Hi, I'd like you to start on our facade washing drone. Our first customers are small cleaning firms that hire lifts to wash glass and metal fronts up to about five storeys. It's a quadcopter fed by a hose from a pump on the ground. I want the first machines in their hands this season, then about 60 a year, at a build cost under €10,000 each. Our workshop assembles short-run machines. We have two fitters, and tooling money for a couple of small tools, nothing the size of a body shell.

The water arrives at 50 to 200 bar and up to 60 °C, 4.8 l/min at full pressure. The hose is 8.6 mm outside with an M14 x 1.5 end, and the jets are standard G1/4 flat fans. The drone has to carry 1.5 kg of hanging hose and wash for half an hour on a charge. Changing batteries mustn't restart it, because it then has to find its position again. It works in its own spray, so IP45, and on days of 35 °C. A gust will sometimes push it into the wall at walking pace, and the blades mustn't reach the glass. The pilot stands far below, so it must see obstacles on every side and keep its heading beside steel that upsets a compass.

Ready to fly it should weigh under 8.5 kg without the hose and stand inside a 1.5 m square on the pavement. One person packs it up by hand, without tools, and it goes through the 1.2 m rear opening of a small van. Some customers will also inspect, so leave the place under the nose for a 0.5 kg camera on the usual 36 mm bayonet ring, with 24 V at 4 A.

The designer's answer:

**1. What the jet and hose ask of the aircraft**

At 200 bar the water leaves at √(2 × 20 MPa / 1,000 kg/m³) = 200 m/s. With 0.08 kg/s that pushes back with 16 N. I budget 7.89 kg for the machine, so with 1.5 kg of hose it weighs 92 N and each rotor lifts 23 N. Holding against the jet takes a lean of about atan(16/92) = 10°. I size the lance mount for 70 N, over four times the jet.

**2. Rotors as large as their spacing allows**

Four 533 mm propellers need 4 × 149 W of ideal hover power, about 1,090 W from the batteries at 55% overall efficiency. Propellers of 457 mm would need about 1,270 W. At 610 mm the discs on one side would overlap, since their shafts are 585 mm apart.

Hover takes about 0.67 N m a rotor at 3,350 rpm. At the 8.5 kg limit, two rotors that also carry 4 N of jet trim need 0.67 × 10 / 9.39 + 0.12 = 0.83 N m. A direct-drive motor with a 9 mm stack is rated 0.7 N m, 16% too little. The stack is therefore 12 mm long, for an estimated 0.7 × 12 / 9 = 0.93 N m, and fits the same bell. The motor peaks at 1.5 N m at 20 A (130 rpm/V gives 0.073 N m/A). I estimate 50 N of lift at 4,800 rpm.

Each rotor leans 3° about its arm. At hover that adds about 0.5 N m of yaw a rotor, about four fifths of its drag torque.

**3. Lance on the back, hose under the belly**

A lance under the belly would put the jet in the downwash and take the camera's place. On the back it runs above the 195 mm gap between the front discs and ends about 120 mm ahead of the guards. The price is a nose-up moment: 16 N × 0.29 m = 4.6 N m, or 4 N of trim a rotor.

Pressure and stiffness are separate jobs. An 8 x 1.5 mm stainless 316 liner carries the water at 20 × 8 / (2 × 1.5) = 53 MPa. Used alone as the lance it would see about 207 MPa under the 70 N proof load, which is its yield. A 22 x 20 mm carbon tube around it sees 27 MPa.

Two clamps 40 mm apart hold the tube. The front one is the pivot and the rear one locks in slots, for 8° of pitch each way. A cam lever frees the bent front section to roll.

If the hose hung from the lance's inlet, its weight and every tug would load those clamps. A strap round the body therefore carries an eye under the belly, and a screwed clamp there bites 0.4 mm a side into the hose. The eye is 17 mm above blade height and about 175 mm from the nearest blade tip.

**4. Guards only where the wall is**

Guards on all four rotors would add weight at the rear, which faces away from the wall while it washes. Each front rotor gets three posts joined by three 2 mm carbon rods over 118°. Blade tips clear the posts by 20 mm. Both guards are the same assembly.

**5. Arms that fold without loading the pin**

Unbolting the arms would need tools and unplugging their leads. A plain hinge would put 50 N × 0.318 m = 16 N m on a pin held over 12 mm, at least 1.3 kN at each end.

Here two half barrels meet, and a 7075 aluminium ring 35 mm long slides over both with 0.08 mm of play. It turns 90° onto a taper, which takes up its play on the body's half, and a sprung ball clicks in. The rear hinges are skewed 21°, so those arms rise over the front ones.

A 2 mm plate on each front arm's root stops that arm at 99° of fold. Without it the arms would fold to 112°, and their guards would meet behind the body.

**6. Two packs, meant to be changed live**

One large pack would shut everything down at each change. Two 12-cell packs of 44.4 V and 5.9 Ah feed the power board through an ideal diode each, so either keeps the electronics awake. One spring-loaded catch holds both. An off-centre upper rail stops a pack going in upside down.

**7. Air through the body, water out of it**

The vision computer makes 15 W, too much for a closed nylon nose at 35 °C. A potted fan draws air through gauze-backed side grilles and over a heat sink. A flue takes the warm air into a gutter under the top grille. The flue's rim stands 3 mm above the gutter floor, and water leaves by slits 0.8 mm high.

**8. Seeing the wall, keeping the heading**

Six stereo pairs and six infrared rangers face six ways. Each pair is fixed to an aluminium bar, so a flexing cover can't change its baseline. Two satellite antennas about 0.67 m apart on the rear arm tips give heading without a compass.

**9. Legs that pull on each other**

I take 190 N for a landing, 2.5 times the weight. Each skid then puts 95 N × 136 mm = 13 N m on the hull's side. Two aluminium rods across the hull join the brackets, so the pull of about 270 N a rod bypasses the nylon hull.

**Making 60 a year**

- Frame, covers, housings, brackets and guard posts: PA12, nylon powder printing. No tools are needed, and ducts, bosses and slanted sockets come in one piece. Bonded seats get 0.15 mm a side.
- Hinge, motor and leg metalwork: aluminium, turned and milled, with turned stainless hinge pins and motor shafts. Arm roots, tongues and lock rings are alike on all four arms.
- Lance mount's plate and cheeks, camera bars, hub plates and fold stops: laser-cut aluminium sheet; only the two cheeks are bent.
- Blades: PA6-GF30, injection moulded, 480 a year from two small tools. They need thin, repeatable edges. An estimated pull of 800 N gives 800 / (11.75 × 4.5) = 15 MPa on average beside the pivot hole. The peak at its edge and fatigue in wet nylon have to be worked out before release.
- Water pipe: stainless tube, bent, with union and jet socket welded on.
- Bought: carbon tubes, frameless motor sets, 688 bearings, cells, sensors, 400 bar fittings, hose.

**Assembly and service**

1. Build each motor with its controller.
2. Build each arm: sleeve, tube, tip housing, cable, motor, antenna. Rivet holes set the rotor's lean. The cable is coiled inside the tube, so folding draws on slack.
3. Fit sockets, boards, computer and fan to the frame, bond a fold stop to each front arm's root, then pin on the arms.
4. Add propellers and leg brackets, then close belly, nose and roof. Roof leads have spare loops, so it lifts off for service once the lance mount and strap are removed.
5. Fit legs, batteries and guards.
6. Fit battery catch, camera hanger, strap, mount and pressure-tested lance, then clamp the hose.

The jet changes after pulling off the nozzle cap.

**Check against the brief**

- 1.5 kg of hose: met on lift, 23 N needed a rotor against an estimated 50 N. Continuous torque is to be tested: at the 8.5 kg limit, with jet trim, two rotors need 0.83 N m against an estimated 0.93, which leaves 12% in hand.
- Half an hour: missed. 527 Wh / 1,090 W is 29 minutes to empty, or 23 with a fifth kept for landing. The packs must hold 1,090 × 0.5 / 0.8 = 681 Wh at the same weight and size, so cells with about 30% more energy per kilogram have to be found.
- Under 8.5 kg: to be weighed on the first one. The budget is 7.89 kg, of which the motors' longer stacks take 4 × 193 g × 3 / 9 = 0.26 kg. It could reach 8.3 kg, before rear guards and a yielding lance stop are added.
- 1.5 m square: met, 1.32 m wide and 1.27 m long.
- 1.2 m van opening, by hand: met, about 1.0 m wide with guards on and both front arms folded to their stops at 99°.
- 200 bar: met in the liner, at 53 MPa against a yield of about 205, and by ratings of 315 bar or more for hose, fittings and jet. Not shown for the aluminium union nut, whose thread has to be calculated, then tested with the proof test of each lance. 60 °C: to be tested.
- M14 x 1.5, G1/4 and 8.6 mm hose: met.
- IP45: to be tested.
- 35 °C: to be tested; I estimate 73 °C at the computer's case in flight and 76 °C on the ground. Its permitted temperature has to be obtained, and motors, controllers and cells calculated.
- Blades off the glass: missed if a gust turns the tail to the wall, as the rear blades are bare and need guards. At the front, to be tested. Head-on, the nozzle touches first. Stopping from about 1.4 m/s over its 120 mm lead, like a spring, peaks at 7.89 × 1.4² / 0.12 = 129 N, above the mount's 70 N, so the lance needs a yielding stop.
- Battery change without restart: to be tested. The catch frees both packs, and the key that wakes a fresh one also signals shutdown, so both need a solution first.
- Sight on every side, and heading beside steel: sensors fitted, to be tested. The wall hides part of the sky, so a fallback for lost satellite heading must be designed.
- Camera: ring and supply provided; the 0.5 kg load is to be tested.
- €10,000: not costed; parts and labour must be priced before release. Printed bodies, bought tube, repeated arm parts and only two moulds serve it.
- 60 a year and first units this season: not shown. The same choices help, but fitters' hours are not costed, and lead times for blade tools, circuit boards and cells must be planned.

Weak spots that could hurt someone: no sensor tells whether an arm is locked, the only emergency stop is a stick command, and four rotors cannot lose one.

- A switch at each arm lock and at the battery catch must keep the motors from starting until all are shut. Their places and leads have to be worked out, as a lock ring both turns and slides.
- A stop button with its own radio link must cut the motors' supply without the flight controller. Its switch for 80 A and its receiver's place have to be worked out.
- Barriers supplied with the machine must close off the ground it could fall on, whose radius has to be worked out from height, speed and wind.

Open points, not yet in the model that follows:

- Holding up its release: arm and catch switches, radio stop, barrier radius, cells, rear guards, yielding lance stop, live pack change, heading fallback, blade strength, union nut thread, heat limits, costing.

design.py (build123d, millimetres) builds the pieces and their assembly, and ends with product, the parts list, where each made piece names the folder of its shop programs. Its other words: bodies: what moves as one, the first standing still; joins: how the copies of a body hold; joints: a tree, each at 0 in the pose drawn; stops: copies that meet at the end of a range; followers: pushed along until they touch; springs: their two ends; cables: drawn only; order: each copy with the way it comes from, and how far; show: about six seconds of the product at work; yearly: how many are made in a year; spec: the ratings, loads, sizes and flows of such a product; drives: what moves each axis; tools: tool points with their payload; balances: it walks, flies, swims or balances. Part 1 of 5:

FILE: design.py
"""Hose-fed facade washing quadcopter: folding airframe, top lance and two front guards. The nose points to -y."""
from functools import cache
from math import atan, atan2, cos, degrees, pi, radians, sin, sqrt, tan

from build123d import *


# ---- Layout (heights from the floor)
ARM_Z = 272                                   # plane of the four arms, and zero of the body's pieces
FRONT_ROTOR, REAR_ROTOR = (364, -292), (316, 291)
FRONT_HEADING, REAR_HEADING = -30, 35         # of the left arms, from +x
FRONT_ARM, REAR_ARM = 318, 280                # hinge to rotor axis
CANT = 3                                      # each rotor leans about its arm, for yaw
REAR_SKEW = 21                                # the rear arms fold upward, over the front ones
FOLD, FRONT_FOLD = 112, 98.9                  # a plate stops the front arms sooner, before their guards meet behind the body
PROPELLER_ANGLES = (98, 85, -35, 35)

# ---- Body (heights from the arm plane)
NOSE_Y, TAIL_Y, BODY_HALF, HULL_HALF = -140, 135, 67, 57
NOSE_CHAMFER, TAIL_CHAMFER, CORNER_R = (29, 38), (13, 23), 8
BROW_CHAMFER, BROW_Z = 22, (100, 110)          # the brow stands out over the cheeks
CHIN_CHAMFER, STERN_CHAMFER = (15, 20), (21, 27)
HULL_Z, DECK_Z, KEEL_Z, UPPER_DECK_Z = -15, 16, -29, 95
SEAM_Z, ROOF_FALL = 134, 5                    # the roof's seam at the nose, and its fall to the tail in degrees
WALL, FRAME_WALL, SEAM = 2, 2.5, 0.2
HULL_FLOOR, DAM_Z = 3.5, 108                  # the floor boxes the hull in between the arms; top of the splash wall
HULL_HATCH = ((22, -90), (39.5, -76), (39.5, -42), (50, -28), (50, 28), (39.5, 42), (39.5, 74), (22, 88))      # half of the opening in that floor
HULL_WEBS = ((NOSE_Y + 1, -104), (100, TAIL_Y - 1))      # stand between floor and deck on the centre line
DRAIN, BELLY_DRAINS, NOSE_DRAINS = (0.4, 7), ((14, -81), (14, 108)), ((62.5, -66), (60.5, -88))      # slits that a 1 mm wire can't enter: half sizes, and places
ROOF_ROWS = ((0, 0, 0, 0), (3.5, 1.5, 1.5, 1.5), (6, 6, 6, 6), (19, 34, 55, 20))      # rise over the seam; inset at the side, nose and tail
BELLY_ROWS = ((HULL_Z, 0, 0, 0), (-22, 3, 12, 3), (-27, 8, 30, 7), (KEEL_Z, 16, 50, 15))
BULKHEAD_Y, BULKHEAD_T = -52, 3               # its rear face
SPINE_T, POST_HALF, POST_Y = 3, 6.5, 119      # wall between the batteries, and its end post
CONDUITS, CONDUIT_D, CONDUIT_BORE = (31, 74), 12.6, 10      # cable ways up through the spine
NOSE_HATCH, KERB = (24, -94, -72), (1.5, 6)   # cable hatch in the deck: half width, from, to; the kerb that keeps water out of it
BAFFLE = ((59, 60.5), -76, 122)               # behind each side grille: x, front edge, top
MOUNT_KNEE, MOUNT_POST_D = (44, 106, 126), 9  # the lance stands on four posts of the frame; the front ones step round the heat sink
CHEEK_SCREW, CHEEK_SEAT_Y = (44, 57), -122
CHIN_SCREW = (15, 6)
ROOF_SCREWS = ((52, -46, 123), (47, 62, 116))      # x, y and the height of the frame's post
BELLY_SCREWS = ((41, -70), (41, 64))
PORT_LEAD = (26, -80)                         # where the payload lead leaves the belly
GRILLE_Y, GRILLE, GRILLE_SLATS = -102, (60, 29, 3), 8
BROW_SLOT, BROW_FLOOR = ((3, 32), -122), 136.5      # two scoops, shut behind and open to the front: x, rear wall, floor
GUTTER, GUTTER_WALL = (32, 3), 1.5            # a closed box under the top grille, draining into the scoops: half width, and the flue's rim over its floor
FLUE_HALF, FLUE_PLAY = 11, 0.5                # a flue joins the heat sink's upper end to that box, so the fan drives air in at the side grilles and out at the top
MESH_T, SEAM_LIP = 0.2, (3, 4.2, 1.2)         # vent mesh; the nose's lip inside the roof: from and to inward, and height
SIDE_GRILLE, SIDE_GRILLE_AT = (13, 76), (-66, 82)
NOTCH, ROOF_PAD = ((38, 58), (34, 84)), ((37, -26), (56, -18), (56, 10), (37, 24))
SKIN_T, FACE_SKIN = 0.3, (69, 18, 98)         # green film: width, from and to
TAP_PILOT, SMALL_PILOT, INSERT_HOLE = 2.3, 1.8, 4      # for 2.9 and 2.2 thread-forming screws, and M3 inserts
M3_CLEAR, M4_CLEAR, GLUE = 3.4, 4.3, 0.15     # GLUE: bond line a side
DOWEL_SEAT = 2.97                             # press fit of an ISO 2338 pin of 3
RIVET_HOLE, RIVET_R = 2.5, 13                 # blind rivets of 2.4, and their heads' distance from the tube's axis

# ---- Sensors: x, y, height
EYE_D, EYE_LENGTH, EYE_BACK, EYE_FLANGE, EYE_BOSS = 10, 8, 11, 13, 17
EYE_KEY, CAMERA_BAR, BAR_DIP = 4, (10, 2), (30, 21)      # a square boss clocks each camera in its pair's bar; the front bar dips under the pilot camera
RANGER, RANGER_PITCH = (25, 12), 12.5
PILOT, PILOT_D, PILOT_BEZEL = (-9, 117), 23, 31
FRONT_EYE, FRONT_RANGER = (51, -135, 117), (19.5, 117)
SIDE_EYE_Y, SIDE_EYE_Z, SIDE_RANGER_Z = -87, (116, 42), 80
REAR_EYE, TOP_EYE, BELLY_EYE = (42, 107), (46, 104, 128), (26, 78)
TOP_LAMPS_Y, BELLY_LAMPS_Y, BUTTON_Y = (22, 78), (-68, 56), 52

# ---- Electronics
BOARD_T = 1.6
POWER_BOARD, POWER_Y, POWER_Z, POWER_HOLES = (76, 100), 5, -2, (33, 45)
FLIGHT_BOARD, FLIGHT_Y, FLIGHT_Z, FLIGHT_HOLES = (56, 70), -12, 103, (24, 31)
ESC_X, ESC_HALF, ESC_CORNER, ESC_SCREWS_X = (-27, 23), 12.5, 3, (-24, 20)
PAD_T, PAD_GAP, ESC_SPACER_D = 1.5, 1.2, 4      # the pad is squeezed by a fifth, under the controller and under the housing's rim
ESC_FEED, ESC_SIGNAL, ESC_LAMP, ESC_PHASES = (-2, 2.7), (-7, 8.8), (-7, -8.8), ((15, -7.8), (15, 0), (15, 7.8))      # pads and plugs on a motor controller
BULK, BULK_AT = (10, 12.5), (1, 10.5)         # the controller's large capacitor lies over its bridge: x, and height over the board
ARM_TAPS, BATTERY_TAPS = ((19, 26), 32), ((5, 14), -43)      # plus and minus pads on the power board: x, and y
ARM_PLUG, ARM_PLUG_AT = (10.2, 20, 5.2), (22.5, 63)      # a mated XT30 pair for each arm, from the power board's middle
POWER_PLUGS = {"flight": (0, -1), "vision": (-24, -12), "payload": (24, -12), "payload data": (29, -21), "beacon": (0, -10), "lamp": (0, 44)}
FLIGHT_PLUGS = {"front left": (5, 27), "front right": (-5, 27), "rear left": (15, 27), "rear right": (-15, 27), "power": (0, 19), "inertial": (18, 18), "beacon": (-18, 18),
                "key": (20, 8), "lamp": (-20, 8), "satellite": (20, -4), "vision": (0, -29), "left pack": (12, -29), "right pack": (-12, -29)}
IMU, IMU_Y, IMU_FEET, IMU_DAMPER = (28, 26, 12), 53, (10, 9), (6, 5)
GNSS, GNSS_Y, GNSS_Z, GNSS_HOLES = (54, 26, 6), 100, 102, 23
VISION, VISION_AT, VISION_HOLES = (72, 56, 8), (-58, 75), (31, 18)
SOCKET_HEIGHT, VISION_SOCKETS = 2.5, {      # keyed sockets on its edges: the way that each faces, its place along the edge, and its width
    **{name: ((0, 1), 8 * (k - 4), 6) for k, name in enumerate(("right front", "right rear", "pilot", "top ranger", "flight", "rear ranger", "front ranger", "left rear", "left front"))},
    **{f"{side} {name}": ((s, 0), 21 - 7.5 * k, 6) for s, side, last in ((1, "left", "fan"), (-1, "right", "payload")) for k, name in enumerate(("top", "upper", "ranger", "lower", last))},
    "right belly": ((0, -1), -18.5, 6), "right aerial": ((0, -1), -12, 4), "power": ((0, -1), -3.7, 9.7), "belly ranger": ((0, -1), 5.5, 6), "left aerial": ((0, -1), 12, 4), "left belly": ((0, -1), 18.5, 6)}
SINK, SINK_BASE, FIN_T, FIN_GAP, FIN_HEIGHT, FAN_RIB = (72, 48), 3, 1.5, 4.2, 12, 6
FAN, FAN_HOLES = (40, 10), 16

# ---- Batteries
BATTERY, BATTERY_X, BATTERY_R, BATTERY_WALL = (60, 183, 78.2), 37, 7, 1.8
BATTERY_Y, BATTERY_Z = BULKHEAD_Y, DECK_Z + BATTERY[2] / 2
RAIL, LID_T, CELLS = (4, 2.2), 3, (55, 158, 66)      # rails, lid and cells
RAILS_X, RAIL_END, RAIL_POINT, RAIL_PLAY = (0, 10), 105, 14, (0.4, 0.2)      # the upper rail lies off centre, so a pack goes in one way only; play a side on the way and at home
GROOVE_MOUTH, LID_SPIGOT, CELL_ROOM, CELL_PAD = 11, 14, 2.1, (48, 150, 3)
GRIP = (-13, 3, 7.4, 2, 5)                    # finger pocket: from, to, depth, its lip's thickness and height
CONTACT_Z, CONTACT, CONTACT_T, CONTACT_SCREWS, BLADE_PITCH, CONTACT_PINS = -22, (30, 14), 2, 18, 3.4, (11.2, 2.2)
CONTACT_BOSS = 3                              # each socket stands so far off the bulkhead, which gives its screws their depth
BAY_FACE = -BULKHEAD_T - CONTACT_BOSS         # the bulkhead's rear face, from a socket's flange
CONTACT_GASKET, GASKET_SEAT = (33, 19, 2), 1.3      # seals the contacts, and holds the pack against its lock
LOCK_Z, LOCK, LOCK_TURN, LOCK_GAP = 68, (46, 12.6, 6.8), 90, 0.1
LOCK_LIFT, LOCK_TOOTH, LOCK_SPRING = 1.3, 0.9, (7.8, 5.3, 9.5)      # a spring of 60 N holds two teeth in notches of the post, until a hand's 0.4 N m lifts them out
LOCK_SHOULDER = 12                            # of the lock's screw, whose head seats the spring and stops the lift
LOCK_LUG = (1.5, 16, 2.5)                     # two stops on the post: inner side, end and height

# ---- Arm hinge (X along the arm from the pin, Y toward the side that it folds to)
SLEEVE_BORE, WIRE_BORE, PIN_Y, PIN_D = 32, 12, 8, 5      # the barrel, lug and pin under the sleeve
BARREL_D = SLEEVE_BORE - 0.08                 # so close that the sleeve takes the arm's bending before the pin does
ROOT_D, ROOT_HALF, ROOT_X, CHEEK_R = 39, (16, 15), -14, 8
SPIGOT_D, SPIGOT_FLAT, SPIGOT_X = 30, 10, -42
ROOT_SCREWS, SHOULDER, SHOULDER_X = ((-21, 9), (-21, -9), (-30, -9)), (36, 30, 5), -52
LUG_T, LUG_R, BUSH = 13, 6.5, (7, 12)         # BUSH: outside, length
FRICTION_T, FRICTION_GAP = 1.2, 1.05          # a washer on each side of the lug is squeezed with 280 N: 2 N m keep an arm folded
FORK_GAP, FORK_X, FORK_Y, FORK_R = LUG_T + 2 * FRICTION_GAP, -12.2, 1, 3
LAP_X, BARREL_X, SOCKET_D, SOCKET_X, TUBE_X = 28, 47, 26, 90, 56
STOP_X = round((ROOT_HALF[0] - PIN_Y - (sqrt(BARREL_D ** 2 - FORK_GAP ** 2) / 2 - PIN_Y) * cos(radians(FOLD))) / sin(radians(FOLD)), 2)
FOLD_STOP = ((-13.8, -4), 11, 2)              # the plate on a front root: from and to along the arm, half width, thickness; it sets FRONT_FOLD
GUIDE_X, GUIDE_D, GUIDE_R, RING_X, RING_GROOVE = 36, 3, 17.7, 49.7, (29.4, 2.6)      # guide pin and friction ring
LOCK_RING_D, LOCK_RING_END, GUIDE_WAY, WAY_REACH, WAY_FLOOR = 35.6, 44, 3.2, 15, 10      # the metal ring in the sleeve, and its L-shaped slot
WAY_RAMP, TAPER, TAPER_LENGTH, TAPER_DRAW = 0.8, 15, 3, 0.06      # the twist draws the ring onto the root's taper, so much tight on the diameter
PLUNGER, PLUNGER_BALL, PLUNGER_R, DETENT_D, GUIDE_SHANK = (5, 6), 4, 15.7, 3, 5      # a sprung ball clicks into the ring when it is locked
SLEEVE_X, SLEEVE_D, SLEEVE_SLIDE, SLEEVE_TWIST, SLEEVE_PLAY = (9, 55), 39, 21, 90, 0.6
ARM_TUBE, TONGUE_RIVET_X, TIP_RIVET_X = (23, 21), 83, -28      # two rivets at each end set the rotor's cant, and back up the bond
LOOM = {"plus": (90, 1.35, 2.6), "minus": (270, 1.35, 2.6), "signal": (0, 1.9, 2), "aerial": (180, 1.7, 1.6)}      # each lead's angle and radius in the jacket, and its size
LOOM_D, LOOM_ASIDE, SEAL_T, SEAL_SET_BACK = 6.6, -2.1, 6, 7
COIL_R, COIL_X, COIL_TURNS = 6.5, (105, 225), 2      # the jacket is heat-set into a spring: it gives 25, a fold takes 18, and it draws them back in

# ---- Arm tip and motor (X outward from the rotor axis, heights from the arm's axis)
TIP_X, TIP_HALF, TIP_TOP, TIP_TUBE_X, TIP_ROOM = -42, 16.5, 18, -12, 14
TURRET_X, TURRET_TOP, TURRET_BORE = 18.5, 24, 26
TIP_ROWS = ((-34, 14.6, 14, 13.5), (-22, 15.8, 15.2, 13), (-10, TIP_HALF, TIP_TOP, 11), (TURRET_X, TIP_HALF, TIP_TOP, 10))      # place, half width, top, its corners' radius
MOTOR_SCREW, MOTOR_BOSS_D, LAMP = (11, 19.5), 8, (12, 30, 3)
MOTOR_SLEEVE, SLEEVE_PILOT = (5, 3.2, 30), 0.8      # metal sleeves take the screws' clamp, and pilot in the motor's base
TURRET_SPIGOT, TURRET_SCREW, TURRET_RING = (8, 11), (15.5, -4.8), (22.9, -2.9, -0.3)      # depth and bore; two screws hold each antenna, over an O-ring
POST_TOP, CAP_TOP, CAP_D, CAP_X = 89, 64, (48, 39), 3
MOTOR_D, BASE_TOP, BASE_PLATE, BASE_SKIRT = 67, -24, 5.5, -33
BOSS_TOP = BASE_TOP - SLEEVE_PILOT + MOTOR_SLEEVE[2]
STATOR_D, STATOR_BORE, STATOR_Z, SLOTS, MAGNETS, AIR_GAP = 60, 22, (-46.5, -34.5), 24, 28, 0.4      # inside the bell; the coils' upper ends stand in the base's pocket
RING_Z, RING_BORE, BELL_Z = (-50, -34), 64.6, (-55.5, -51)
BEARING, BEARINGS_Z = (8, 16, 5), (-50, -33.5)      # 688
BASE_POCKET, VENT_R, VENT_W, VENTS = (13, 31.5), 28.5, 3.4, ((40, 52), (72, 108), (128, 140))
PHASE_HOLES, PHASE_HOLE_D = ((27.5, -4.5), (27.5, 0), (27.5, 4.5)), 3
BELL_WINDOWS, BELL_WINDOW_R, BELL_SPOKE = 6, (14.5, 27.5), 5

# ---- Propeller
PROPELLER_D, PROPELLER_PITCH, PIVOT_R, HUB_SCREW_R = 533, 254, 21, 9      # a 21 x 10 inch folding propeller
HUB_T, HUB_EAR_R, HUB_BLOCK, HUB_BLOCK_R, HUB_PLATE_T = 4, 8, 13.5, 2, 2
BLADE_ROOT_R, BLADE_ROOT_T, BLADE_NECK, BLADE_FOLD, WASHER_T, PIVOT_D = 8.5, 4.5, 20, 100, 0.5, 5
HUB_Z = BELL_Z[0] - HUB_T
BLADE_Z = HUB_Z - WASHER_T - BLADE_ROOT_T / 2
HUB_PLATE_Z = HUB_Z - 3 * WASHER_T - BLADE_ROOT_T
HUB_STOP = round(PIVOT_R - ((HUB_BLOCK - HUB_BLOCK_R) * -cos(radians(BLADE_FOLD)) + BLADE_ROOT_R + HUB_BLOCK_R) / sin(radians(BLADE_FOLD)) + HUB_BLOCK_R, 2)
BLADE_ROWS = (  # from the pivot: leading edge and its height, chord, thickness, edge land, share of the full pitch angle
    (BLADE_NECK, BLADE_ROOT_R, 0, 2 * BLADE_ROOT_R, BLADE_ROOT_T, BLADE_ROOT_T, 0), (30, 10.5, 0.5, 24, 4.4, 2.8, 0.25), (42, 14, 1.5, 38, 4.2, 1.4, 0.6),
    (58, 16.5, 2.5, 49, 3.9, 0.9, 0.9), (80, 17, 2.5, 51, 3.5, 0.9, 1), (112, 16, 2, 47, 3, 0.9, 1), (150, 13.5, 1.5, 40, 2.5, 0.9, 1),
    (190, 10, 1, 32, 2, 0.9, 1), (220, 6.5, 0.5, 25, 1.7, 0.9, 1), (237, 3, 0, 18, 1.4, 0.9, 1), (PROPELLER_D / 2 - PIVOT_R, -2, -0.5, 9, 1.2, 0.9, 1))
CAMBER = 0.035

# ---- Legs (lengths along the leg from the skid's axis)
SKID_X, SKID_Z, LEG_LEAN, SKID_LENGTH = 193, 11, 25, 306
LEG_TUBE, SKID_TUBE, LEG_TUBE_S = (22, 20), (18, 16), (11, 237)
TEE_TOP, TEE_D, TEE_LENGTH, CAP_LENGTH = 39, (26, 21.6), 46, 22
PLUG_S, PLUG_D, LEG_FACE, LEG_FLANGE, LEG_THREAD = (212, 282), 22, 242, (26.5, 2.5), 28      # M28 x 1
LEG_SOCKET_D, LEG_SOCKET_TOP, LEG_PIN_S, BRACKET_S, BRACKET_D = 27, 284, 279, 256, 33
BRACKET, BRACKET_SCREW, LEG_COLLAR_S = (25, 14, 5), (20.5, 8), (236, 254.4)
LEG_TIE, LEG_TIE_Z = (5, 100), -10            # two rods across the hull take the brackets' pull in a landing
LEG_PIN, TUBE_PIN, TUBE_PINS_S = 32, 24, (28, 224)      # cross pins clock socket, plug and tee

# ---- Guards (in the frame of the arm tip)
GUARD_R, GUARD_ANGLE, GUARD_ARCS_Z, GUARD_Z = 290, 59, (-10, -53, -96), (-105, -2)
ARC_D, POST_D, TIE_D, TIE_Z = 2, 7, 4, -101
POST_ROD, ARC_R = (4, 92), GUARD_R + POST_D / 2      # a carbon rod in each post bears a knock
MAIN_SPOKE, MAIN_SPOKE_AT, MAIN_SPOKE_X, MIDDLE_POST_Z = (10, 8), (-30, -15), -84, -100
SIDE_SPOKE, SIDE_SPOKE_FROM, SIDE_SPOKE_Z = (5, 3), (-78, 21, 4), -6
CLAMP_X, CLAMP_HALF, CLAMP_SCREWS, CLAMP_GAP, CLAMP_EAR, KNOB_Z = (-95, -54), 20, ((-89, -61), 16), 0.6, 8, 17
CUFF_D, CUFF_X, GUARD_KEY = 34, (-46, -34.4), (17.5, 3)      # the clamp's cuff closes over two lugs of the tip housing: their reach and half thickness

# ---- Gimbal hanger (body frame)
HANGER_KNEE, HANGER_BAR, HANGER_D, HANGER_DEPTH = (29, -153, 0), (45, -175, -33), 6, 10
DAMPERS, DAMPER_LEAN, DAMPER_LENGTH, DAMPER_D, DAMPER_NECK, EYELET = ((69, -200, -54), (59, -122, -42)), 35, 15, 14, 6, (13, 2.5)
GIMBAL_Y, GIMBAL_Z, GIMBAL_RING = -160, -46, (36, 16)

# ---- Yoke and lance mount (body frame)
YOKE_Y, YOKE_T, YOKE_TOP, YOKE_LUG, YOKE_SPLIT, YOKE_SCREW_X = (-50, -30), 5.5, 150.5, (28, 62, 86), (44, 46), 79
YOKE_PLAY, YOKE_WEB, YOKE_UNDER = 0.8, 8, 6.5      # beside the batteries; thickness at the eye and under the belly
HOSE_EYE_Z, HOSE_EYE_D, HOSE_D, SADDLE = -45, 9.4, 8.6, (35, 60)      # the hose hangs over a saddle: its radius and angle
HOSE_GRIP, HOSE_CLAMP, HOSE_SCREW = 7.8, (14, -35.5, -18, 6), (9.5, -25)      # the shut clamp's bore; half width, from, to, depth
STANDOFF_X, STANDOFFS_Y, STANDOFF_Z, STANDOFF_D = 36, (-96, -8), (140, 154), 9
PLATE_T, PLATE_HALF, PLATE_Y, CHEEK_X, CHEEK_FOOT, CHEEK_BEND_R = 2, 45, (-104, 6), 26, 43, 2
PITCH_SLOT = 4.5
LANCE_Z, PIVOT_Y, CLAMP_PITCH, PIVOT_DROP, LANCE_TILT = 187, -45, 40, 16, 8
LANCE_CLAMP, CLAMP_FOOT, CLAMP_PEAK, PINCH_Z, CLAMP_SLIT = (30, 12), 21, (6, 20.5), 16.3, 1.5

# ---- Lance (lengths forward along it from the body's middle, then along the nozzle from the bend)
LANCE_TUBE, LANCE_S, BEND_S, BEND, BEND_R = (22, 20), (-6, 409), 500, 16, 40
LINER, LINER_START, LINER_END = (8, 1.5), -22, 38
COLLAR_S, COLLAR_D, COLLAR_TURN, LEVER_AT, LEVER_R = (400, 434), 30, 157, (18.5, -14.5), 7.5
CAM_THROW, CAM_PAST, LEVER_TURN, COLLAR_EAR = 1, 17, 90, 6.5      # the cam shuts 17 degrees past its centre
COLLAR_CUT, SHROUD_SPIGOT = (-5, 1), 20       # the collar is bonded on the tube, and a cross cut frees its jaws to close on the shroud alone: the cut's floor and width
COLLAR_GRIP = 0.08      # the lever's self-locking screw is set 0.3 past touching, for 150 N; opened, it lets the bent section turn, to aim the jet
NUT_S, NUT_D, NUT_LIP, NUT_PLAY = (40, 62), 24, 4, 0.3
UNION_THREAD, UNION_PITCH, UNION_CONE, UNION_S, UNION_RING = 14, 1.5, (10.1, 12), (48, 53, 76), (6.8, 49, 51)      # ISO 8434-1 8L, M14 x 1.5: mouth and half angle; mouth, tip, weld
NOZZLE_S, NOZZLE_D, HOLDER_S, HOLDER_D, JET_THREAD = (176, 212), 34, (153, 198), 18, 13.16      # G1/4
JET_DEPTH, JET_SEAL, JET_FLATS = 10, (20.6, 13.7, 2), 19      # a bonded seal under the jet's hexagon
CAP_SPIGOT, CAP_FINGER, CAP_BARB = (28.4, 12), 7, 0.8      # the cap pulls off, to change the jet
INLET_S, INLET_DROP, INLET_THREAD = -39, 25, 14      # M14 x 1.5
SWIVEL_D, SWIVEL_S = 10, (-35, -27, -8.2)     # the elbow's spindle: its end, the elbow's face, the face of its compression nut

ADD, CUT, KEEP = Mode.ADD, Mode.SUBTRACT, Mode.INTERSECT
SIDES = (1, -1)
FLIP = Rot(180, 0, 0)


# ================================================================ features
def span(size):
    return size if isinstance(size, tuple) else (-size, size)


def aim(point, way, across=None):
    """A place whose z points along way."""
    return Location(Plane(point, x_dir=across, z_dir=way))


def polar(r, angle):
    return r * cos(radians(angle)), r * sin(radians(angle))


def both(*points):
    """The points and their mirror images in x."""
    return [(s * p[0], *p[1:]) for p in points for s in SIDES]


def four(x, y):
    return both((x, -y), (x, y))


def rod(a, b, d, mode=ADD, d2=None):
    a, b = Vector(a), Vector(b)
    plane = Plane(a, z_dir=b - a)
    add(Solid.make_cone(d / 2, d2 / 2, (b - a).length, plane) if d2 else Solid.make_cylinder(d / 2, (b - a).length, plane), mode=mode)


def pegs(d, z0, z1, at=((0, 0),), mode=ADD):
    add([Solid.make_cylinder(d / 2, z1 - z0, Plane((p[0], p[1], z0))) for p in at], mode=mode)


def holes(d, z0, z1, at=((0, 0),)):
    pegs(d, z0, z1, at, CUT)


def block(x, y, z, r=0, along=Axis.Z, mode=ADD):
    """A block between the given limits, its edges along one axis rounded."""
    (x0, x1), (y0, y1), (z0, z1) = sorted(span(x)), sorted(span(y)), sorted(span(z))
    box = Solid.make_box(x1 - x0, y1 - y0, z1 - z0, Plane((x0, y0, z0)))
    add(box.fillet(r, box.edges().filter_by(along)) if r else box, mode=mode)


def outline(points, r=0):
    """A closed sketch through the corners; a third number is that corner's radius."""
    flat = [p[:2] for p in points]
    turn = sum(a[0] * b[1] - a[1] * b[0] for a, b in zip(flat, flat[1:] + flat[:1]))
    with BuildSketch() as s:
        Polygon(*(flat if turn > 0 else flat[::-1]), align=None)
        for p in points:
            if radius := (p[2] if len(p) > 2 else r):
                fillet(s.vertices().sort_by_distance((p[0], p[1], 0))[0], radius)
    return s.sketch


def symmetric(half, r=0):
    return outline([*half, *((-p[0], *p[1:]) for p in reversed(half) if p[0])], r)


def oval(length, width):
    with BuildSketch() as s:
        SlotOverall(length, width)
    return s.sketch


def prism(sketch, z0, z1, plane=Plane.XY, mode=ADD):
    add([Solid.extrude(f, plane.z_dir * (z1 - z0)) for f in (plane.offset(z0) * sketch).faces()], mode=mode)


def turned(outer, inner=None, axis=Axis.Z, mode=ADD):
    """A revolve of (diameter, position) points: the outside, and the bore if there is one."""
    back = inner[::-1] if inner else [(0, outer[-1][1]), (0, outer[0][1])]
    points = [(h, d / 2, 0) if axis == Axis.X else (d / 2, 0, h) for d, h in dict.fromkeys([*outer, *back])]
    add(Solid.revolve(Face(Wire.make_polygon(points)), 360, axis), mode=mode)


def shank(d, a, b, c=0.5):
    """A length of outside profile with a lead-in chamfer at both ends."""
    return [(d - 2 * c, a), (d, a + c), (d, b - c), (d - 2 * c, b)]


def bore(d, a, b, c=0.5):
    return [(d + 2 * c, a), (d, a + c), (d, b - c), (d + 2 * c, b)] if c else [(d, a), (d, b)]


def arc_slot(r, a0, a1, width):
    with BuildSketch() as s:
        SlotArc(Edge.make_circle(r, start_angle=a0, end_angle=a1), width)
    return s.sketch


def band(points, width):
    """A strip with round ends through the points."""
    with BuildSketch() as s:
        for a, b in zip(points, points[1:]):
            run = Vector(b) - Vector(a)
            add(Pos((Vector(a) + Vector(b)) / 2) * Rot(0, 0, degrees(atan2(run.Y, run.X))) * oval(run.length + width, width))
    return s.sketch


def drains(places, z0, z1):
    with Locations(*both(*places)):
        block(*DRAIN, (z0, z1), mode=CUT)


SIDE_VIEW = Plane.YZ                                         # sketch in y and z, extruded along x
FRONT_VIEW = Plane((0, 0, 0), (1, 0, 0), (0, -1, 0))         # sketch in x and z, extruded along -y


# ================================================================ where things lie
BODY = Pos(0, 0, ARM_Z)
ARM_NAMES = ("front left", "front right", "rear left", "rear right")
HEADINGS = (FRONT_HEADING, 180 - FRONT_HEADING, REAR_HEADING, 180 - REAR_HEADING)
LENGTHS = (FRONT_ARM, FRONT_ARM, REAR_ARM, REAR_ARM)
SPINS = (-1, 1, 1, -1)                                       # 1: anticlockwise from above
ROLLS = (0, 180, 180 - REAR_SKEW, REAR_SKEW)
TWISTS = [spin * CANT - roll for spin, roll in zip(SPINS, ROLLS)]         # of each tip against its hinge
ARMS = [Pos(x, y, 0) * Rot(0, 0, h) * Pos(-n, 0, 0) for (x, y), h, n in zip(both(FRONT_ROTOR, REAR_ROTOR), HEADINGS, LENGTHS)]
SHOULDERS = [arm * Rot(roll, 0, 0) for arm, roll in zip(ARMS, ROLLS)]      # in the body's frame
HINGES = [BODY * s for s in SHOULDERS]
UPRIGHT = [FLIP if spin > 0 else Location() for spin in SPINS]            # turns a flipped hinge's z upward
TIPS = [BODY * arm * Pos(n, 0, 0) * Rot(spin * CANT, 0, 0) for arm, n, spin in zip(ARMS, LENGTHS, SPINS)]
ROTORS = [tip * Rot(0, 0, a) for tip, a in zip(TIPS, PROPELLER_ANGLES)]
PIVOTS = [rotor * Rot(0, 0, a) * Pos(PIVOT_R, 0, 0) for rotor in ROTORS for a in (0, 180)]
PINS = [hinge * Pos(0, PIN_Y, 0) * up for hinge, up in zip(HINGES, UPRIGHT)]
GUARDS = TIPS[:2]
HALF_TURNS = [Rot(0, 0, 0), Rot(0, 0, 180)]
LEG = Pos(SKID_X, 0, SKID_Z - ARM_Z) * Rot(0, -LEG_LEAN, 0)               # the left leg, in the body's frame
LEGS = [BODY * turn * LEG for turn in HALF_TURNS]
PACKS = [BODY * Pos(s * BATTERY_X, BATTERY_Y, BATTERY_Z) for s in SIDES]
LOCK_AT = aim((0, BATTERY_Y + BATTERY[1] + LOCK_GAP, LOCK_Z), (0, 1, 0), (1, 0, 0))
VISION_PLACE = aim((0, *VISION_AT), (0, -1, 0), (1, 0, 0))
LANCE = aim((0, 0, ARM_Z + LANCE_Z), (0, -1, 0), (1, 0, 0))
BENT = Pos(0, 0, BEND_S) * Rot(BEND, 0, 0)
NOZZLE = LANCE * BENT
COLLAR = LANCE * Pos(0, 0, sum(COLLAR_S) / 2) * Rot(0, 0, COLLAR_TURN)
INLET = LANCE * Pos(0, 0, INLET_S) * Rot(0, 0, -INLET_DROP)
CLAMPS_Y = (PIVOT_Y, PIVOT_Y + CLAMP_PITCH)
STANDOFFS = both(*((STANDOFF_X, y) for y in STANDOFFS_Y))
MOUNT_POST_Z = STANDOFF_Z[0] - WALL
HOSE_END = aim((146, -70, 8.5), (1, 0, 0))


def roof(rise=0):
    """The plane of the roof's seam, or one parallel to it."""
    return Plane((0, NOSE_Y, SEAM_Z + rise), (1, 0, 0), (0, *polar(1, 90 - ROOF_FALL)))


def on_crown(y):
    return aim((0, y, SEAM_Z + ROOF_ROWS[-1][0] - (y - NOSE_Y) * tan(radians(ROOF_FALL))), roof().z_dir, (1, 0, 0))


BROW_A, BROW_B = (Vector(0, NOSE_Y + row[2], SEAM_Z + row[0] - row[2] * tan(radians(ROOF_FALL))) for row in ROOF_ROWS[-2:])
GRILLE_AT = aim(BROW_A + (BROW_B - BROW_A) * ((GRILLE_Y - BROW_A.Y) / (BROW_B.Y - BROW_A.Y)), Vector(1, 0, 0).cross(BROW_B - BROW_A), (1, 0, 0))
SIDE_GRILLES = [aim((s * BODY_HALF, *SIDE_GRILLE_AT), (s, 0, 0), (0, s, 0)) for s in SIDES]
NOSE_EYES = [*(aim(p, (0, -1, 0)) for p in both(FRONT_EYE)), *(aim((s * BODY_HALF, SIDE_EYE_Y, z), (s, 0, 0)) for s in SIDES for z in SIDE_EYE_Z)]
ROOF_EYES = [*(aim(p, (0, 1, 0)) for p in both((REAR_EYE[0], TAIL_Y, REAR_EYE[1]))), *(Pos(p) for p in both(TOP_EYE))]
BELLY_EYES = [Pos(x, y, KEEL_Z) * FLIP for x, y in both(BELLY_EYE)]
BAR_PLACES = {name: [at * Pos(0, 0, -EYE_BACK - CAMERA_BAR[1]) for at in places] for name, places in {
    "Front": [aim((0, *FRONT_EYE[1:]), (0, -1, 0), (1, 0, 0))], "Side": [aim((s * BODY_HALF, SIDE_EYE_Y, sum(SIDE_EYE_Z) / 2), (s, 0, 0), (0, 0, 1)) for s in SIDES],
    "Rear": [aim((0, TAIL_Y, REAR_EYE[1]), (0, 1, 0), (1, 0, 0))], "Top": [Pos(0, *TOP_EYE[1:])], "Belly": [Pos(0, BELLY_EYE[1], KEEL_Z) * FLIP]}.items()}
FRONT_BAR = [(-FRONT_EYE[0], 0), (-BAR_DIP[0], -BAR_DIP[1]), (BAR_DIP[0], -BAR_DIP[1]), (FRONT_EYE[0], 0)]
NOSE_RANGERS = [aim((FRONT_RANGER[0], NOSE_Y, FRONT_RANGER[1]), (0, -1, 0), (0, 0, 1)), *(aim((s * BODY_HALF, SIDE_EYE_Y, SIDE_RANGER_Z), (s, 0, 0), (0, 0, 1)) for s in SIDES)]
ROOF_RANGERS = [aim((0, TAIL_Y, REAR_EYE[1]), (0, 1, 0), (1, 0, 0)), on_crown(TOP_EYE[1])]
BELLY_RANGERS = [Pos(0, BELLY_EYE[1], KEEL_Z) * FLIP]
ROOF_LAMPS, BELLY_LAMPS = [on_crown(y) for y in TOP_LAMPS_Y], [Pos(0, y, KEEL_Z) * FLIP for y in BELLY_LAMPS_Y]
PILOT_AT = aim((PILOT[0], NOSE_Y, PILOT[1]), (0, -1, 0), (1, 0, 0))
CHEEK_WAY = Vector(*NOSE_CHAMFER, 0).normalized()
CHEEK_SKINS = [aim((BODY_HALF - NOSE_CHAMFER[0], NOSE_Y, 0), (CHEEK_WAY.Y, -CHEEK_WAY.X, 0), CHEEK_WAY),
               aim((NOSE_CHAMFER[0] - BODY_HALF, NOSE_Y, 0), (CHEEK_WAY.Y, CHEEK_WAY.X, 0), (-CHEEK_WAY.X, CHEEK_WAY.Y, 0)) * Pos(0, 0, -SKIN_T)]
DAMPER_PLACES = [Pos(s * x, y, z) * Rot(0, s * DAMPER_LEAN, 0) for x, y, z in DAMPERS for s in SIDES]
ROOT_SCREW_PLACES = [s * Pos(x, y, 0) * up * Pos(0, 0, SHOULDER[1] / 2 - 1.5) for s, up in zip(SHOULDERS, UPRIGHT) for x, y in ROOT_SCREWS]
BRACKET_SCREW_PLACES = [turn * aim((HULL_HALF, y, z), (1, 0, 0)) for turn in HALF_TURNS for y, z in both(BRACKET_SCREW)]
TIE_SCREW_PLACES = [turn * aim((HULL_HALF, y, z), (1, 0, 0)) for turn in HALF_TURNS for y, z in both((BRACKET_SCREW[0], LEG_TIE_Z))]
CONTACT_PLACES = [aim((s * BATTERY_X, BULKHEAD_Y + BAY_FACE, BATTERY_Z + CONTACT_Z), (0, -1, 0), (1, 0, 0)) for s in SIDES]
SIDE_POSTS = [Vector(*polar(GUARD_R, s * GUARD_ANGLE), 0) for s in SIDES]
MAIN_POST = Vector(sqrt(GUARD_R ** 2 - MAIN_SPOKE_AT[0] ** 2), MAIN_SPOKE_AT[0], 0)
SPOKE_ENDS = [(Vector(SIDE_SPOKE_FROM[0], s * SIDE_SPOKE_FROM[1], SIDE_SPOKE_FROM[2]), post + Vector(0, 0, SIDE_SPOKE_Z)) for s, post in zip(SIDES, SIDE_POSTS)]
SPOKES = [aim(a, b - a) for a, b in SPOKE_ENDS]
SPOKE_LENGTH = round((SPOKE_ENDS[0][1] - SPOKE_ENDS[0][0]).length - 4)
MAIN_SPOKE_LENGTH = round(MAIN_POST.X - 4 - MAIN_SPOKE_X)
TIE_LENGTH = 2 * round(SIDE_POSTS[0].Y + 3)
CLAMP_SCREW_XY = [(x, s * CLAMP_SCREWS[1]) for x in CLAMP_SCREWS[0] for s in SIDES]      # the last takes the thumb screw


# ================================================================ body
def body_plan(side=0, nose=None, tail=None, shift=0, stretch=1, cheek=BROW_CHAMFER):
    """The upper body from above, drawn in by so much at the side, nose and tail."""
    half, front, rear = BODY_HALF - side, NOSE_Y + (side if nose is None else nose), TAIL_Y - (side if tail is None else tail)
    ease = 0.58 * side
    points = [(half - NOSE_CHAMFER[0] + ease, front), (half, front + cheek - ease * cheek / NOSE_CHAMFER[0]), (half, rear - TAIL_CHAMFER[1] + 0.3 * side), (half - TAIL_CHAMFER[0] + 0.15 * side, rear)]
    return symmetric([(x, (y - shift) * stretch) for x, y in points], CORNER_R)


def hull_plan(side=0, nose=None, tail=None):
    half, front, rear = HULL_HALF - side, NOSE_Y + (side if nose is None else nose), TAIL_Y - (side if tail is None else tail)
    return symmetric([(half - CHIN_CHAMFER[0], front), (half, front + CHIN_CHAMFER[1]), (half, rear - STERN_CHAMFER[1]), (half - STERN_CHAMFER[0], rear)], CORNER_R)


@cache
def canopy(wall=0):
    """The roof's outer body; with a wall, the room inside it."""
    stretch, shares = 1 / cos(radians(ROOF_FALL)), ((1, 0.3), (0.75, 0.7), (0.4, 0.95), (0.25, 1))
    rows = [Plane.XY.offset(UPPER_DECK_Z - abs(wall)) * body_plan(wall)]
    rows += [roof(rise - wall * b) * body_plan(*(v + wall * a for v in insets), NOSE_Y, stretch) for (rise, *insets), (a, b) in zip(ROOF_ROWS, shares)]
    return Solid.make_loft([row.wire() for row in rows], ruled=True)


@cache
def keel(wall=0):
    """The belly's outer body; with a wall, the room inside it."""
    shares = ((1, 0), (0.9, 0.5), (0.5, 0.9), (0.2, 1))
    rows = [Plane.XY.offset(z + wall * b) * hull_plan(side + wall * a, nose + wall * (a + 0.7 * (b < 0.1)), tail + wall * a) for (z, side, nose, tail), (a, b) in zip(BELLY_ROWS, shares)]
    return Solid.make_loft([row.wire() for row in rows], ruled=True)


def eye_seats(places, depth=EYE_LENGTH):
    """A bezel and a seat for a round camera or lamp, which goes in from behind."""
    with Locations(*places):
        turned([(EYE_BOSS, -depth), (EYE_BOSS, 0.3), (EYE_BOSS - 2, 1.2)])
        turned([(EYE_FLANGE + 0.6, -EYE_LENGTH - 12), (EYE_FLANGE + 0.6, -EYE_LENGTH), (EYE_D + 2 * GLUE, -EYE_LENGTH), (EYE_D + 2 * GLUE, 0), (EYE_D + 3.5, 1.3)], mode=CUT)


def ranger_seats(places):
    with Locations(*places):
        prism(oval(RANGER[0] + 4, RANGER[1] + 4), -EYE_LENGTH, 0.8)
        prism(oval(RANGER[0] + 2 * GLUE, RANGER[1] + 2 * GLUE), -EYE_LENGTH - 1, 2, mode=CUT)


def lock_tooth(play, mode):
    """A ridge with 45 degree flanks, along x and pointing down."""
    size = LOCK_TOOTH + play
    prism(outline([(-size - 0.3, 0), (-0.3, -size), (0.3, -size), (size + 0.3, 0)]), 3.4 - 2 * play, 5.8 + 2 * play, SIDE_VIEW, mode)


@cache
def make_centre_frame():
    deck, roof_top, front = DECK_Z - FRAME_WALL, UPPER_DECK_Z + WALL, BULKHEAD_Y - BULKHEAD_T
    inner, rear = BODY_HALF - WALL - 0.3, BATTERY_Y + BATTERY[1]
    with BuildPart() as decks:      # the nose's floor and the deck over the batteries follow the upper body
        prism(body_plan(cheek=NOSE_CHAMFER[1]), deck, DECK_Z)
        block(BODY_HALF, (BULKHEAD_Y, TAIL_Y), (deck, DECK_Z), mode=CUT)
        prism(body_plan(WALL + 0.3), UPPER_DECK_Z, roof_top)
        block(BODY_HALF, (NOSE_Y, front), (UPPER_DECK_Z, roof_top), mode=CUT)
    with BuildPart() as p:
        prism(hull_plan(), HULL_Z, DECK_Z)
        prism(hull_plan(FRAME_WALL), HULL_Z + HULL_FLOOR, deck, mode=CUT)
        prism(symmetric(HULL_HATCH, 10), HULL_Z, deck, mode=CUT)
        for y in HULL_WEBS:
            block(FRAME_WALL / 2, y, (HULL_Z, deck))
        with Locations(*SHOULDERS):
            block((SHOULDER_X, ROOT_X), SHOULDER[0] / 2, SHOULDER[1] / 2 - 0.1, SHOULDER[2], Axis.X)
        block(BODY_HALF + 1, (BULKHEAD_Y, TAIL_Y + 20), (DECK_Z, UPPER_DECK_Z), mode=CUT)
        add(decks.part)
        # battery bay
        block(inner, (front, BULKHEAD_Y), (DECK_Z, DAM_Z))
        prism(outline([(BULKHEAD_Y, DECK_Z), (POST_Y, DECK_Z), (POST_Y, UPPER_DECK_Z), (BULKHEAD_Y, UPPER_DECK_Z)]), -SPINE_T / 2, SPINE_T / 2, SIDE_VIEW)
        for y in ((-40, -15), (-8, 17), (44, 61), (87, 110)):
            block(SPINE_T, y, (DECK_Z + 12, UPPER_DECK_Z - 12), 6, Axis.X, CUT)
        block(POST_HALF, (POST_Y, rear + LOCK_GAP), (DECK_Z, UPPER_DECK_Z), 2)
        pegs(CONDUIT_D, DECK_Z, roof_top + 2, [(0, y) for y in CONDUITS])
        half, home = RAIL[0] / 2, RAIL[0] / 2 + RAIL_PLAY[0] - RAIL_PLAY[1]
        rail = symmetric([(home, BULKHEAD_Y), (home, BULKHEAD_Y + 30), (half, BULKHEAD_Y + 36), (half, RAIL_END - RAIL_POINT), (0.5, RAIL_END)])
        for x, z in zip(RAILS_X, (DECK_Z, UPPER_DECK_Z - RAIL[1])):
            with Locations(*((s * BATTERY_X + x, 0, z) for s in SIDES)):
                prism(rail, 0, RAIL[1])
        with Locations(*CONTACT_PLACES):
            block(CONTACT_SCREWS + 4, CONTACT[1] / 2 + 2, (-CONTACT_BOSS, 0), 2)
            block(CONTACT[0] / 2 - 2, CONTACT[1] / 2 - 1.5, (BAY_FACE, 0), mode=CUT)
            holes(SMALL_PILOT, BAY_FACE + 1, 0, both((CONTACT_SCREWS, 0)))
            block(CONTACT_GASKET[0] / 2 + GLUE, CONTACT_GASKET[1] / 2 + GLUE, (BAY_FACE, BAY_FACE + GASKET_SEAT), 2, mode=CUT)
        with Locations(LOCK_AT):
            holes(INSERT_HOLE + 1, -8, 0)
            with PolarLocations(0, 4):
                lock_tooth(0.1, CUT)
            for s in SIDES:
                block((s * LOCK_LUG[0], s * POST_HALF), (-s * LOCK[1] / 2, -s * LOCK_LUG[1]), (-3, LOCK_LUG[2]))
        # posts under the lance mount
        (x, knee, neck), (ahead, behind) = MOUNT_KNEE, STANDOFFS_Y
        for s in SIDES:
            strut([(s * x, ahead, DECK_Z), (s * x, ahead, knee), (s * STANDOFF_X, ahead, neck), (s * STANDOFF_X, ahead, MOUNT_POST_Z)], MOUNT_POST_D)
            rod((s * x, ahead, knee - 2), (s * x, front, knee - 2), 6)
            pegs(MOUNT_POST_D, roof_top, MOUNT_POST_Z, [(s * STANDOFF_X, behind)])
            prism(outline([(front, roof_top), (behind, roof_top), (behind, neck), (front, DAM_Z - 1)]), s * STANDOFF_X - 1, s * STANDOFF_X + 1, SIDE_VIEW)
            block((s * BAFFLE[0][0], s * BAFFLE[0][1]), (BAFFLE[1], front + 1), (DECK_Z, BAFFLE[2]))
        holes(INSERT_HOLE, MOUNT_POST_Z - 7.5, MOUNT_POST_Z, STANDOFFS)
        # struts for the nose shell, bosses for covers and boards
        for x, z in both(CHEEK_SCREW):
            rod((x, CHEEK_SEAT_Y + 3, z), (x, front, z), 8)
            prism(outline([(-112, DECK_Z), (-100, DECK_Z), (-94, z), (-114, z)]), x - 1, x + 1, SIDE_VIEW)
            rod((x, CHEEK_SEAT_Y, z), (x, CHEEK_SEAT_Y + 15, z), TAP_PILOT, CUT)
        for x, y, z in ROOF_SCREWS:
            pegs(8, roof_top, z, both((x, y)))
            holes(TAP_PILOT, z - 10, z, both((x, y)))
        pegs(8, HULL_Z, deck, both(*BELLY_SCREWS))
        holes(TAP_PILOT, HULL_Z, HULL_Z + 10, both(*BELLY_SCREWS))
        with Locations((0, POWER_Y, 0)):
            pegs(6.5, POWER_Z + BOARD_T, deck, four(*POWER_HOLES))
            holes(TAP_PILOT, POWER_Z, POWER_Z + 12, four(*POWER_HOLES))
        with Locations((0, FLIGHT_Y, 0)):
            pegs(5, roof_top, FLIGHT_Z, four(*FLIGHT_HOLES))
            holes(SMALL_PILOT, FLIGHT_Z - 6.5, FLIGHT_Z, four(*FLIGHT_HOLES))
        pegs(5, roof_top, GNSS_Z, both((GNSS_HOLES, GNSS_Y)))
        holes(SMALL_PILOT, GNSS_Z - 6, GNSS_Z, both((GNSS_HOLES, GNSS_Y)))
        with Locations(VISION_PLACE):
            pegs(8, VISION_AT[0] - front, 0, four(*VISION_HOLES))
            holes(INSERT_HOLE, VISION_AT[0] - BULKHEAD_Y, 0, four(*VISION_HOLES))
        with Locations(*BRACKET_SCREW_PLACES, *(aim((x, NOSE_Y, z), (0, -1, 0)) for x, z in both(CHIN_SCREW))):
            pegs(9, -8.5, -1)
            holes(INSERT_HOLE, -7.5, 0)
        with Locations(*TIE_SCREW_PLACES):
            pegs(9, LEG_TIE[1] / 2 - HULL_HALF, -1)
            holes(M3_CLEAR, -10, 0)
        # sockets of the arm roots, and the cable ways
        with Locations(*SHOULDERS):
            add(spigot(SPIGOT_D + 2 * GLUE, SPIGOT_FLAT + GLUE, SPIGOT_X - 0.5, ROOT_X), mode=CUT)
            rod((SHOULDER_X - 2, 0, 0), (SPIGOT_X, 0, 0), WIRE_BORE + 8, CUT, WIRE_BORE + 2)
        with Locations(*ROOT_SCREW_PLACES):
            turned([(M3_CLEAR, -4), (M3_CLEAR, 0), (6.2, 0), (6.2, 6)], mode=CUT)
        holes(CONDUIT_BORE, deck, roof_top + 2, [(0, y) for y in CONDUITS])
        (half, y0, y1), (thick, high) = NOSE_HATCH, KERB
        block(half + thick, (y0 - thick, y1 + thick), (DECK_Z, DECK_Z + high), 6 + thick)
        block(half, (y0, y1), (deck, DECK_Z + high), 6, mode=CUT)
        drains(NOSE_DRAINS, deck, DECK_Z)
    return p.part

@cache
def make_nose_shell():
    outside, inside, high = SEAM_LIP
    with BuildPart() as lip:      # stands inside the roof: it pilots it, and turns back what creeps through the seam
        prism(body_plan(WALL / 2), UPPER_DECK_Z, SEAM_Z + 5)
        split(bisect_by=roof(), keep=Keep.BOTTOM)
        prism(body_plan(outside), UPPER_DECK_Z, SEAM_Z + 5)
        prism(body_plan(inside), UPPER_DECK_Z, SEAM_Z + 5, mode=CUT)
        split(bisect_by=roof(high), keep=Keep.BOTTOM)
        split(bisect_by=roof(-WALL), keep=Keep.TOP)
        block(BODY_HALF, (BULKHEAD_Y - SEAM, TAIL_Y), (DECK_Z, SEAM_Z + 5), mode=CUT)
    with BuildPart() as p:
        for wall, mode in ((0, ADD), (WALL, CUT)):
            cheeks, brow = body_plan(wall, cheek=NOSE_CHAMFER[1]), body_plan(wall)
            rows = zip((DECK_Z, BROW_Z[0] + wall / 2, BROW_Z[1] + wall / 2, SEAM_Z + 5), (cheeks, cheeks, brow, brow))
            add(Solid.make_loft([(Plane.XY.offset(z) * plan).wire() for z, plan in rows], ruled=True), mode=mode)
        block(BODY_HALF, (BULKHEAD_Y - SEAM, TAIL_Y), (DECK_Z, SEAM_Z + 5), mode=CUT)
        eye_seats(NOSE_EYES[:2], 20)
        with Locations(*NOSE_EYES[:2]):
            holes(EYE_FLANGE + 0.6, -25, -EYE_LENGTH)
        with Locations(*BAR_PLACES["Front"]):
            prism(band(FRONT_BAR, CAMERA_BAR[0] + 1), -12, CAMERA_BAR[1] + 0.3, mode=CUT)
        eye_seats(NOSE_EYES[2:])
        with Locations(PILOT_AT):
            turned([(PILOT_BEZEL - 3, -EYE_LENGTH), (PILOT_BEZEL - 3, -1), (PILOT_BEZEL, -1), (PILOT_BEZEL, 0.6), (PILOT_BEZEL - 2, 1.6)])
            turned([(PILOT_D + 2 * GLUE, -EYE_LENGTH), (PILOT_D + 2 * GLUE, 0), (PILOT_D + 4, 1.6)], mode=CUT)
        ranger_seats(NOSE_RANGERS)
        with Locations(*(aim((x, CHEEK_SEAT_Y, z), (0, -1, 0)) for x, z in both(CHEEK_SCREW))):
            turned([(14, -3), (14, 8), (12, 10)])
            turned([(M3_CLEAR, -3), (M3_CLEAR, 0), (8, 0), (10, 16)], mode=CUT)
        with Locations(*SIDE_GRILLES):
            block(SIDE_GRILLE[0] / 2 + 1.5, SIDE_GRILLE[1] / 2 + 1.5, (-WALL - 1.5, -1), 4)
            block(SIDE_GRILLE[0] / 2 + GLUE, SIDE_GRILLE[1] / 2 + GLUE, (-WALL - MESH_T, 0), 3, mode=CUT)
            block(SIDE_GRILLE[0] / 2 - 1.5, SIDE_GRILLE[1] / 2 - 1.5, (-WALL - 2, 0), 2, mode=CUT)
        split(bisect_by=roof(), keep=Keep.BOTTOM)
        add(lip.part)
    return p.part


@cache
def make_top_cover():
    ((x0, x1), (y0, y1)), (scoop, back), (half, rim) = NOTCH, BROW_SLOT, GUTTER
    floor = ROOF_SCREWS[1][2] + WALL
    fin_root = VISION_AT[0] - VISION[2] - SINK_BASE
    flue_front, rear = fin_root - FIN_HEIGHT - FLUE_PLAY, fin_root + GUTTER_WALL
    over_fan, over_sink = (VISION_AT[1] + size / 2 + FLUE_PLAY for size in (FAN[0], SINK[1]))
    with BuildPart() as room:
        add(canopy(WALL))
        for s in SIDES:
            block((s * (x0 - WALL), s * BODY_HALF), (y0 - WALL, y1 + WALL), (floor - WALL, 160), 5, mode=CUT)
        x, y, z = ROOF_SCREWS[0]
        holes(10, z, 160, both((x, y)))
        holes(STANDOFF_D + 4, MOUNT_POST_Z, 160, STANDOFFS)
        block(scoop[1] + GUTTER_WALL, (NOSE_Y, back + GUTTER_WALL), (BROW_FLOOR - GUTTER_WALL, 160), mode=CUT)
        with BuildPart(mode=CUT):      # the gutter's walls
            block(half, (back, rear), (BROW_FLOOR, 160))
            block(half - GUTTER_WALL, (back, fin_root), (BROW_FLOOR, 160), mode=CUT)
    with BuildPart() as pads:      # two shallow panels
        for s in SIDES:
            prism(outline([(s * x, y) for x, y in ROOF_PAD], 3), 100, 160)
        add(Pos(0, 0, -0.7) * canopy(), mode=CUT)
    with BuildPart() as p:
        add(canopy())
        add(room.part, mode=CUT)
        add(pads.part, mode=CUT)
        drop = (BULKHEAD_Y - NOSE_Y + 10) * tan(radians(ROOF_FALL))
        top = SEAM_Z + 10 * tan(radians(ROOF_FALL)) + 0.02
        prism(outline([(NOSE_Y - 10, 80), (BULKHEAD_Y, 80), (BULKHEAD_Y, top - drop), (NOSE_Y - 10, top)]), -80, 80, SIDE_VIEW, CUT)
        for s in SIDES:
            block((s * x0, s * x1), (y0, y1), (floor, 160), 4, mode=CUT)
            block((s * scoop[0], s * scoop[1]), (NOSE_Y - 5, back), (BROW_FLOOR, 160), 1.5, mode=CUT)
        with Locations(GRILLE_AT):
            prism(oval(GRILLE[0] + 3, GRILLE[1] + 3), -GRILLE[2] - 1.5, 0.3)
            prism(oval(GRILLE[0] + 2 * GLUE, GRILLE[1] + 2 * GLUE), 0.3 - GRILLE[2] - MESH_T, 5, mode=CUT)
            prism(oval(GRILLE[0] - 3, GRILLE[1] - 3), -10, 0, mode=CUT)
        with BuildPart():      # the gutter's floor, and the flue, which stands over the fins and reaches down to the fan in front of them
            block(half, (back + 0.5, rear), (BROW_FLOOR - GUTTER_WALL, BROW_FLOOR))
            block(FLUE_HALF + GUTTER_WALL, (flue_front - GUTTER_WALL, rear), (over_fan, BROW_FLOOR + rim))
            block(FLUE_HALF, (flue_front, fin_root), (over_fan, BROW_FLOOR + rim), mode=CUT)
            block(half, (flue_front, rear), (over_fan, over_sink), mode=CUT)
        for s in SIDES:
            block((s * (scoop[0] + 4), s * (scoop[1] - 4)), (back - 1, back + 2 * GUTTER_WALL), (BROW_FLOOR, BROW_FLOOR + 2 * DRAIN[0]), mode=CUT)
        pegs(STANDOFF_D + 4, MOUNT_POST_Z - 3.5, STANDOFF_Z[0], STANDOFFS)      # each seat lies between a post of the frame and its standoff
        with Locations(*STANDOFFS):
            turned([(MOUNT_POST_D + 1.6, MOUNT_POST_Z - 4), (MOUNT_POST_D + 0.6, MOUNT_POST_Z - 3), (MOUNT_POST_D + 0.6, MOUNT_POST_Z), (M3_CLEAR, MOUNT_POST_Z), (M3_CLEAR, STANDOFF_Z[0]),
                    (STANDOFF_D + 0.4, STANDOFF_Z[0]), (STANDOFF_D + 0.4, 160)], mode=CUT)
        with Locations(*both(*ROOF_SCREWS)):
            turned([(M3_CLEAR, 0), (M3_CLEAR, WALL), (6.4, WALL), (6.4, 25)], mode=CUT)
        eye_seats([*ROOF_EYES, *ROOF_LAMPS, on_crown(BUTTON_Y)])
        ranger_seats(ROOF_RANGERS)
    return p.part


@cache
def make_belly_cover():
    with BuildPart() as p:
        add(keel())
        add(keel(WALL), mode=CUT)
        with Locations(*((x, y, HULL_Z) for x, y in both(*BELLY_SCREWS))):
            pegs(9.5, KEEL_Z - HULL_Z + 1.4, 0)
            turned([(6.4, -25), (6.4, -WALL), (M3_CLEAR, -WALL), (M3_CLEAR, 0)], mode=CUT)
        eye_seats([*BELLY_EYES, *BELLY_LAMPS])
        ranger_seats(BELLY_RANGERS)
        with Locations(*SHOULDERS):
            block((SHOULDER_X - 0.3, ROOT_X + 30), SHOULDER[0] / 2 + 0.3, SHOULDER[1] / 2 + 0.2, SHOULDER[2], Axis.X, CUT)
        with Locations(PORT_LEAD):
            pegs(9, KEEL_Z, KEEL_Z + 5)
            turned(bore(5, KEEL_Z, KEEL_Z + 5), mode=CUT)
        drains(BELLY_DRAINS, KEEL_Z, KEEL_Z + WALL + 1)
        for x in (-18, -6, 6, 18):      # stiffening ribs
            block((x - 1, x + 1), (-22, 22), (KEEL_Z - 1, KEEL_Z + 1), 0.9)
    return p.part


@cache
def make_top_grille():
    length, width, thick = GRILLE
    with BuildPart() as p:
        prism(oval(length, width), 0.3 - thick, 0.3)
        for k in range(GRILLE_SLATS):
            x = (k - (GRILLE_SLATS - 1) / 2) * 6.4
            reach = sqrt((width / 2 - 2) ** 2 - max(abs(x) + 2 - (length - width) / 2, 0) ** 2)
            block((x - 2, x + 2), round(reach, 1), thick, 1, mode=CUT)
    return p.part


@cache
def make_side_grille():
    with BuildPart() as p:
        block(SIDE_GRILLE[0] / 2, SIDE_GRILLE[1] / 2, (-WALL, 0), 3)
        with GridLocations(0, 7, 1, 10):
            block(SIDE_GRILLE[0] / 2 - 2, 2.2, WALL + 1, 1, mode=CUT)
    return p.part


@cache
def make_top_mesh():      # water-repellent polyester gauze of 0.1 mm mesh, which lets air through; drawn as a plain sheet
    with BuildPart() as p:
        prism(oval(*GRILLE[:2]), 0, MESH_T)
    return p.part


@cache
def make_side_mesh():      # the same gauze
    with BuildPart() as p:
        block(SIDE_GRILLE[0] / 2, SIDE_GRILLE[1] / 2, (0, MESH_T), 3)
    return p.part


def camera_bar(points):
    """Ties a stereo pair together, so that both float in their cover as one"""
    with BuildPart() as p:
        prism(band(points, CAMERA_BAR[0]), 0, CAMERA_BAR[1])
        with Locations(points[0], points[-1]):
            block(EYE_KEY / 2 + 0.1, EYE_KEY / 2 + 0.1, (0, CAMERA_BAR[1]), 0.5, mode=CUT)
        if len(points) == 2:      # for the lead of the ranger between them
            holes(4, 0, CAMERA_BAR[1])
    return p.part


@cache
def make_front_camera_bar():
    return camera_bar(FRONT_BAR)


@cache
def make_side_camera_bar():
    return camera_bar(both(((SIDE_EYE_Z[0] - SIDE_EYE_Z[1]) / 2, 0)))


@cache
def make_rear_camera_bar():
    return camera_bar(both((REAR_EYE[0], 0)))


@cache
def make_top_camera_bar():
    return camera_bar(both((TOP_EYE[0], 0)))


@cache
def make_belly_camera_bar():
    return camera_bar(both((BELLY_EYE[0], 0)))


@cache
def make_face_skin():
    with BuildPart() as p:
        block(FACE_SKIN[0] / 2, FACE_SKIN[1:], (0, SKIN_T), 1)
    return p.part


@cache
def make_cheek_skin():
    z, low = CHEEK_SCREW[1], FACE_SKIN[1]
    with BuildPart() as p:
        prism(outline([(4.5, low), (44.5, low), (44.5, BROW_Z[0] - 0.5), (4.5, 90), (4.5, z + 9), (23, z + 9, 8), (23, z - 9, 8), (4.5, z - 9)], 1), 0, SKIN_T)
    return p.part
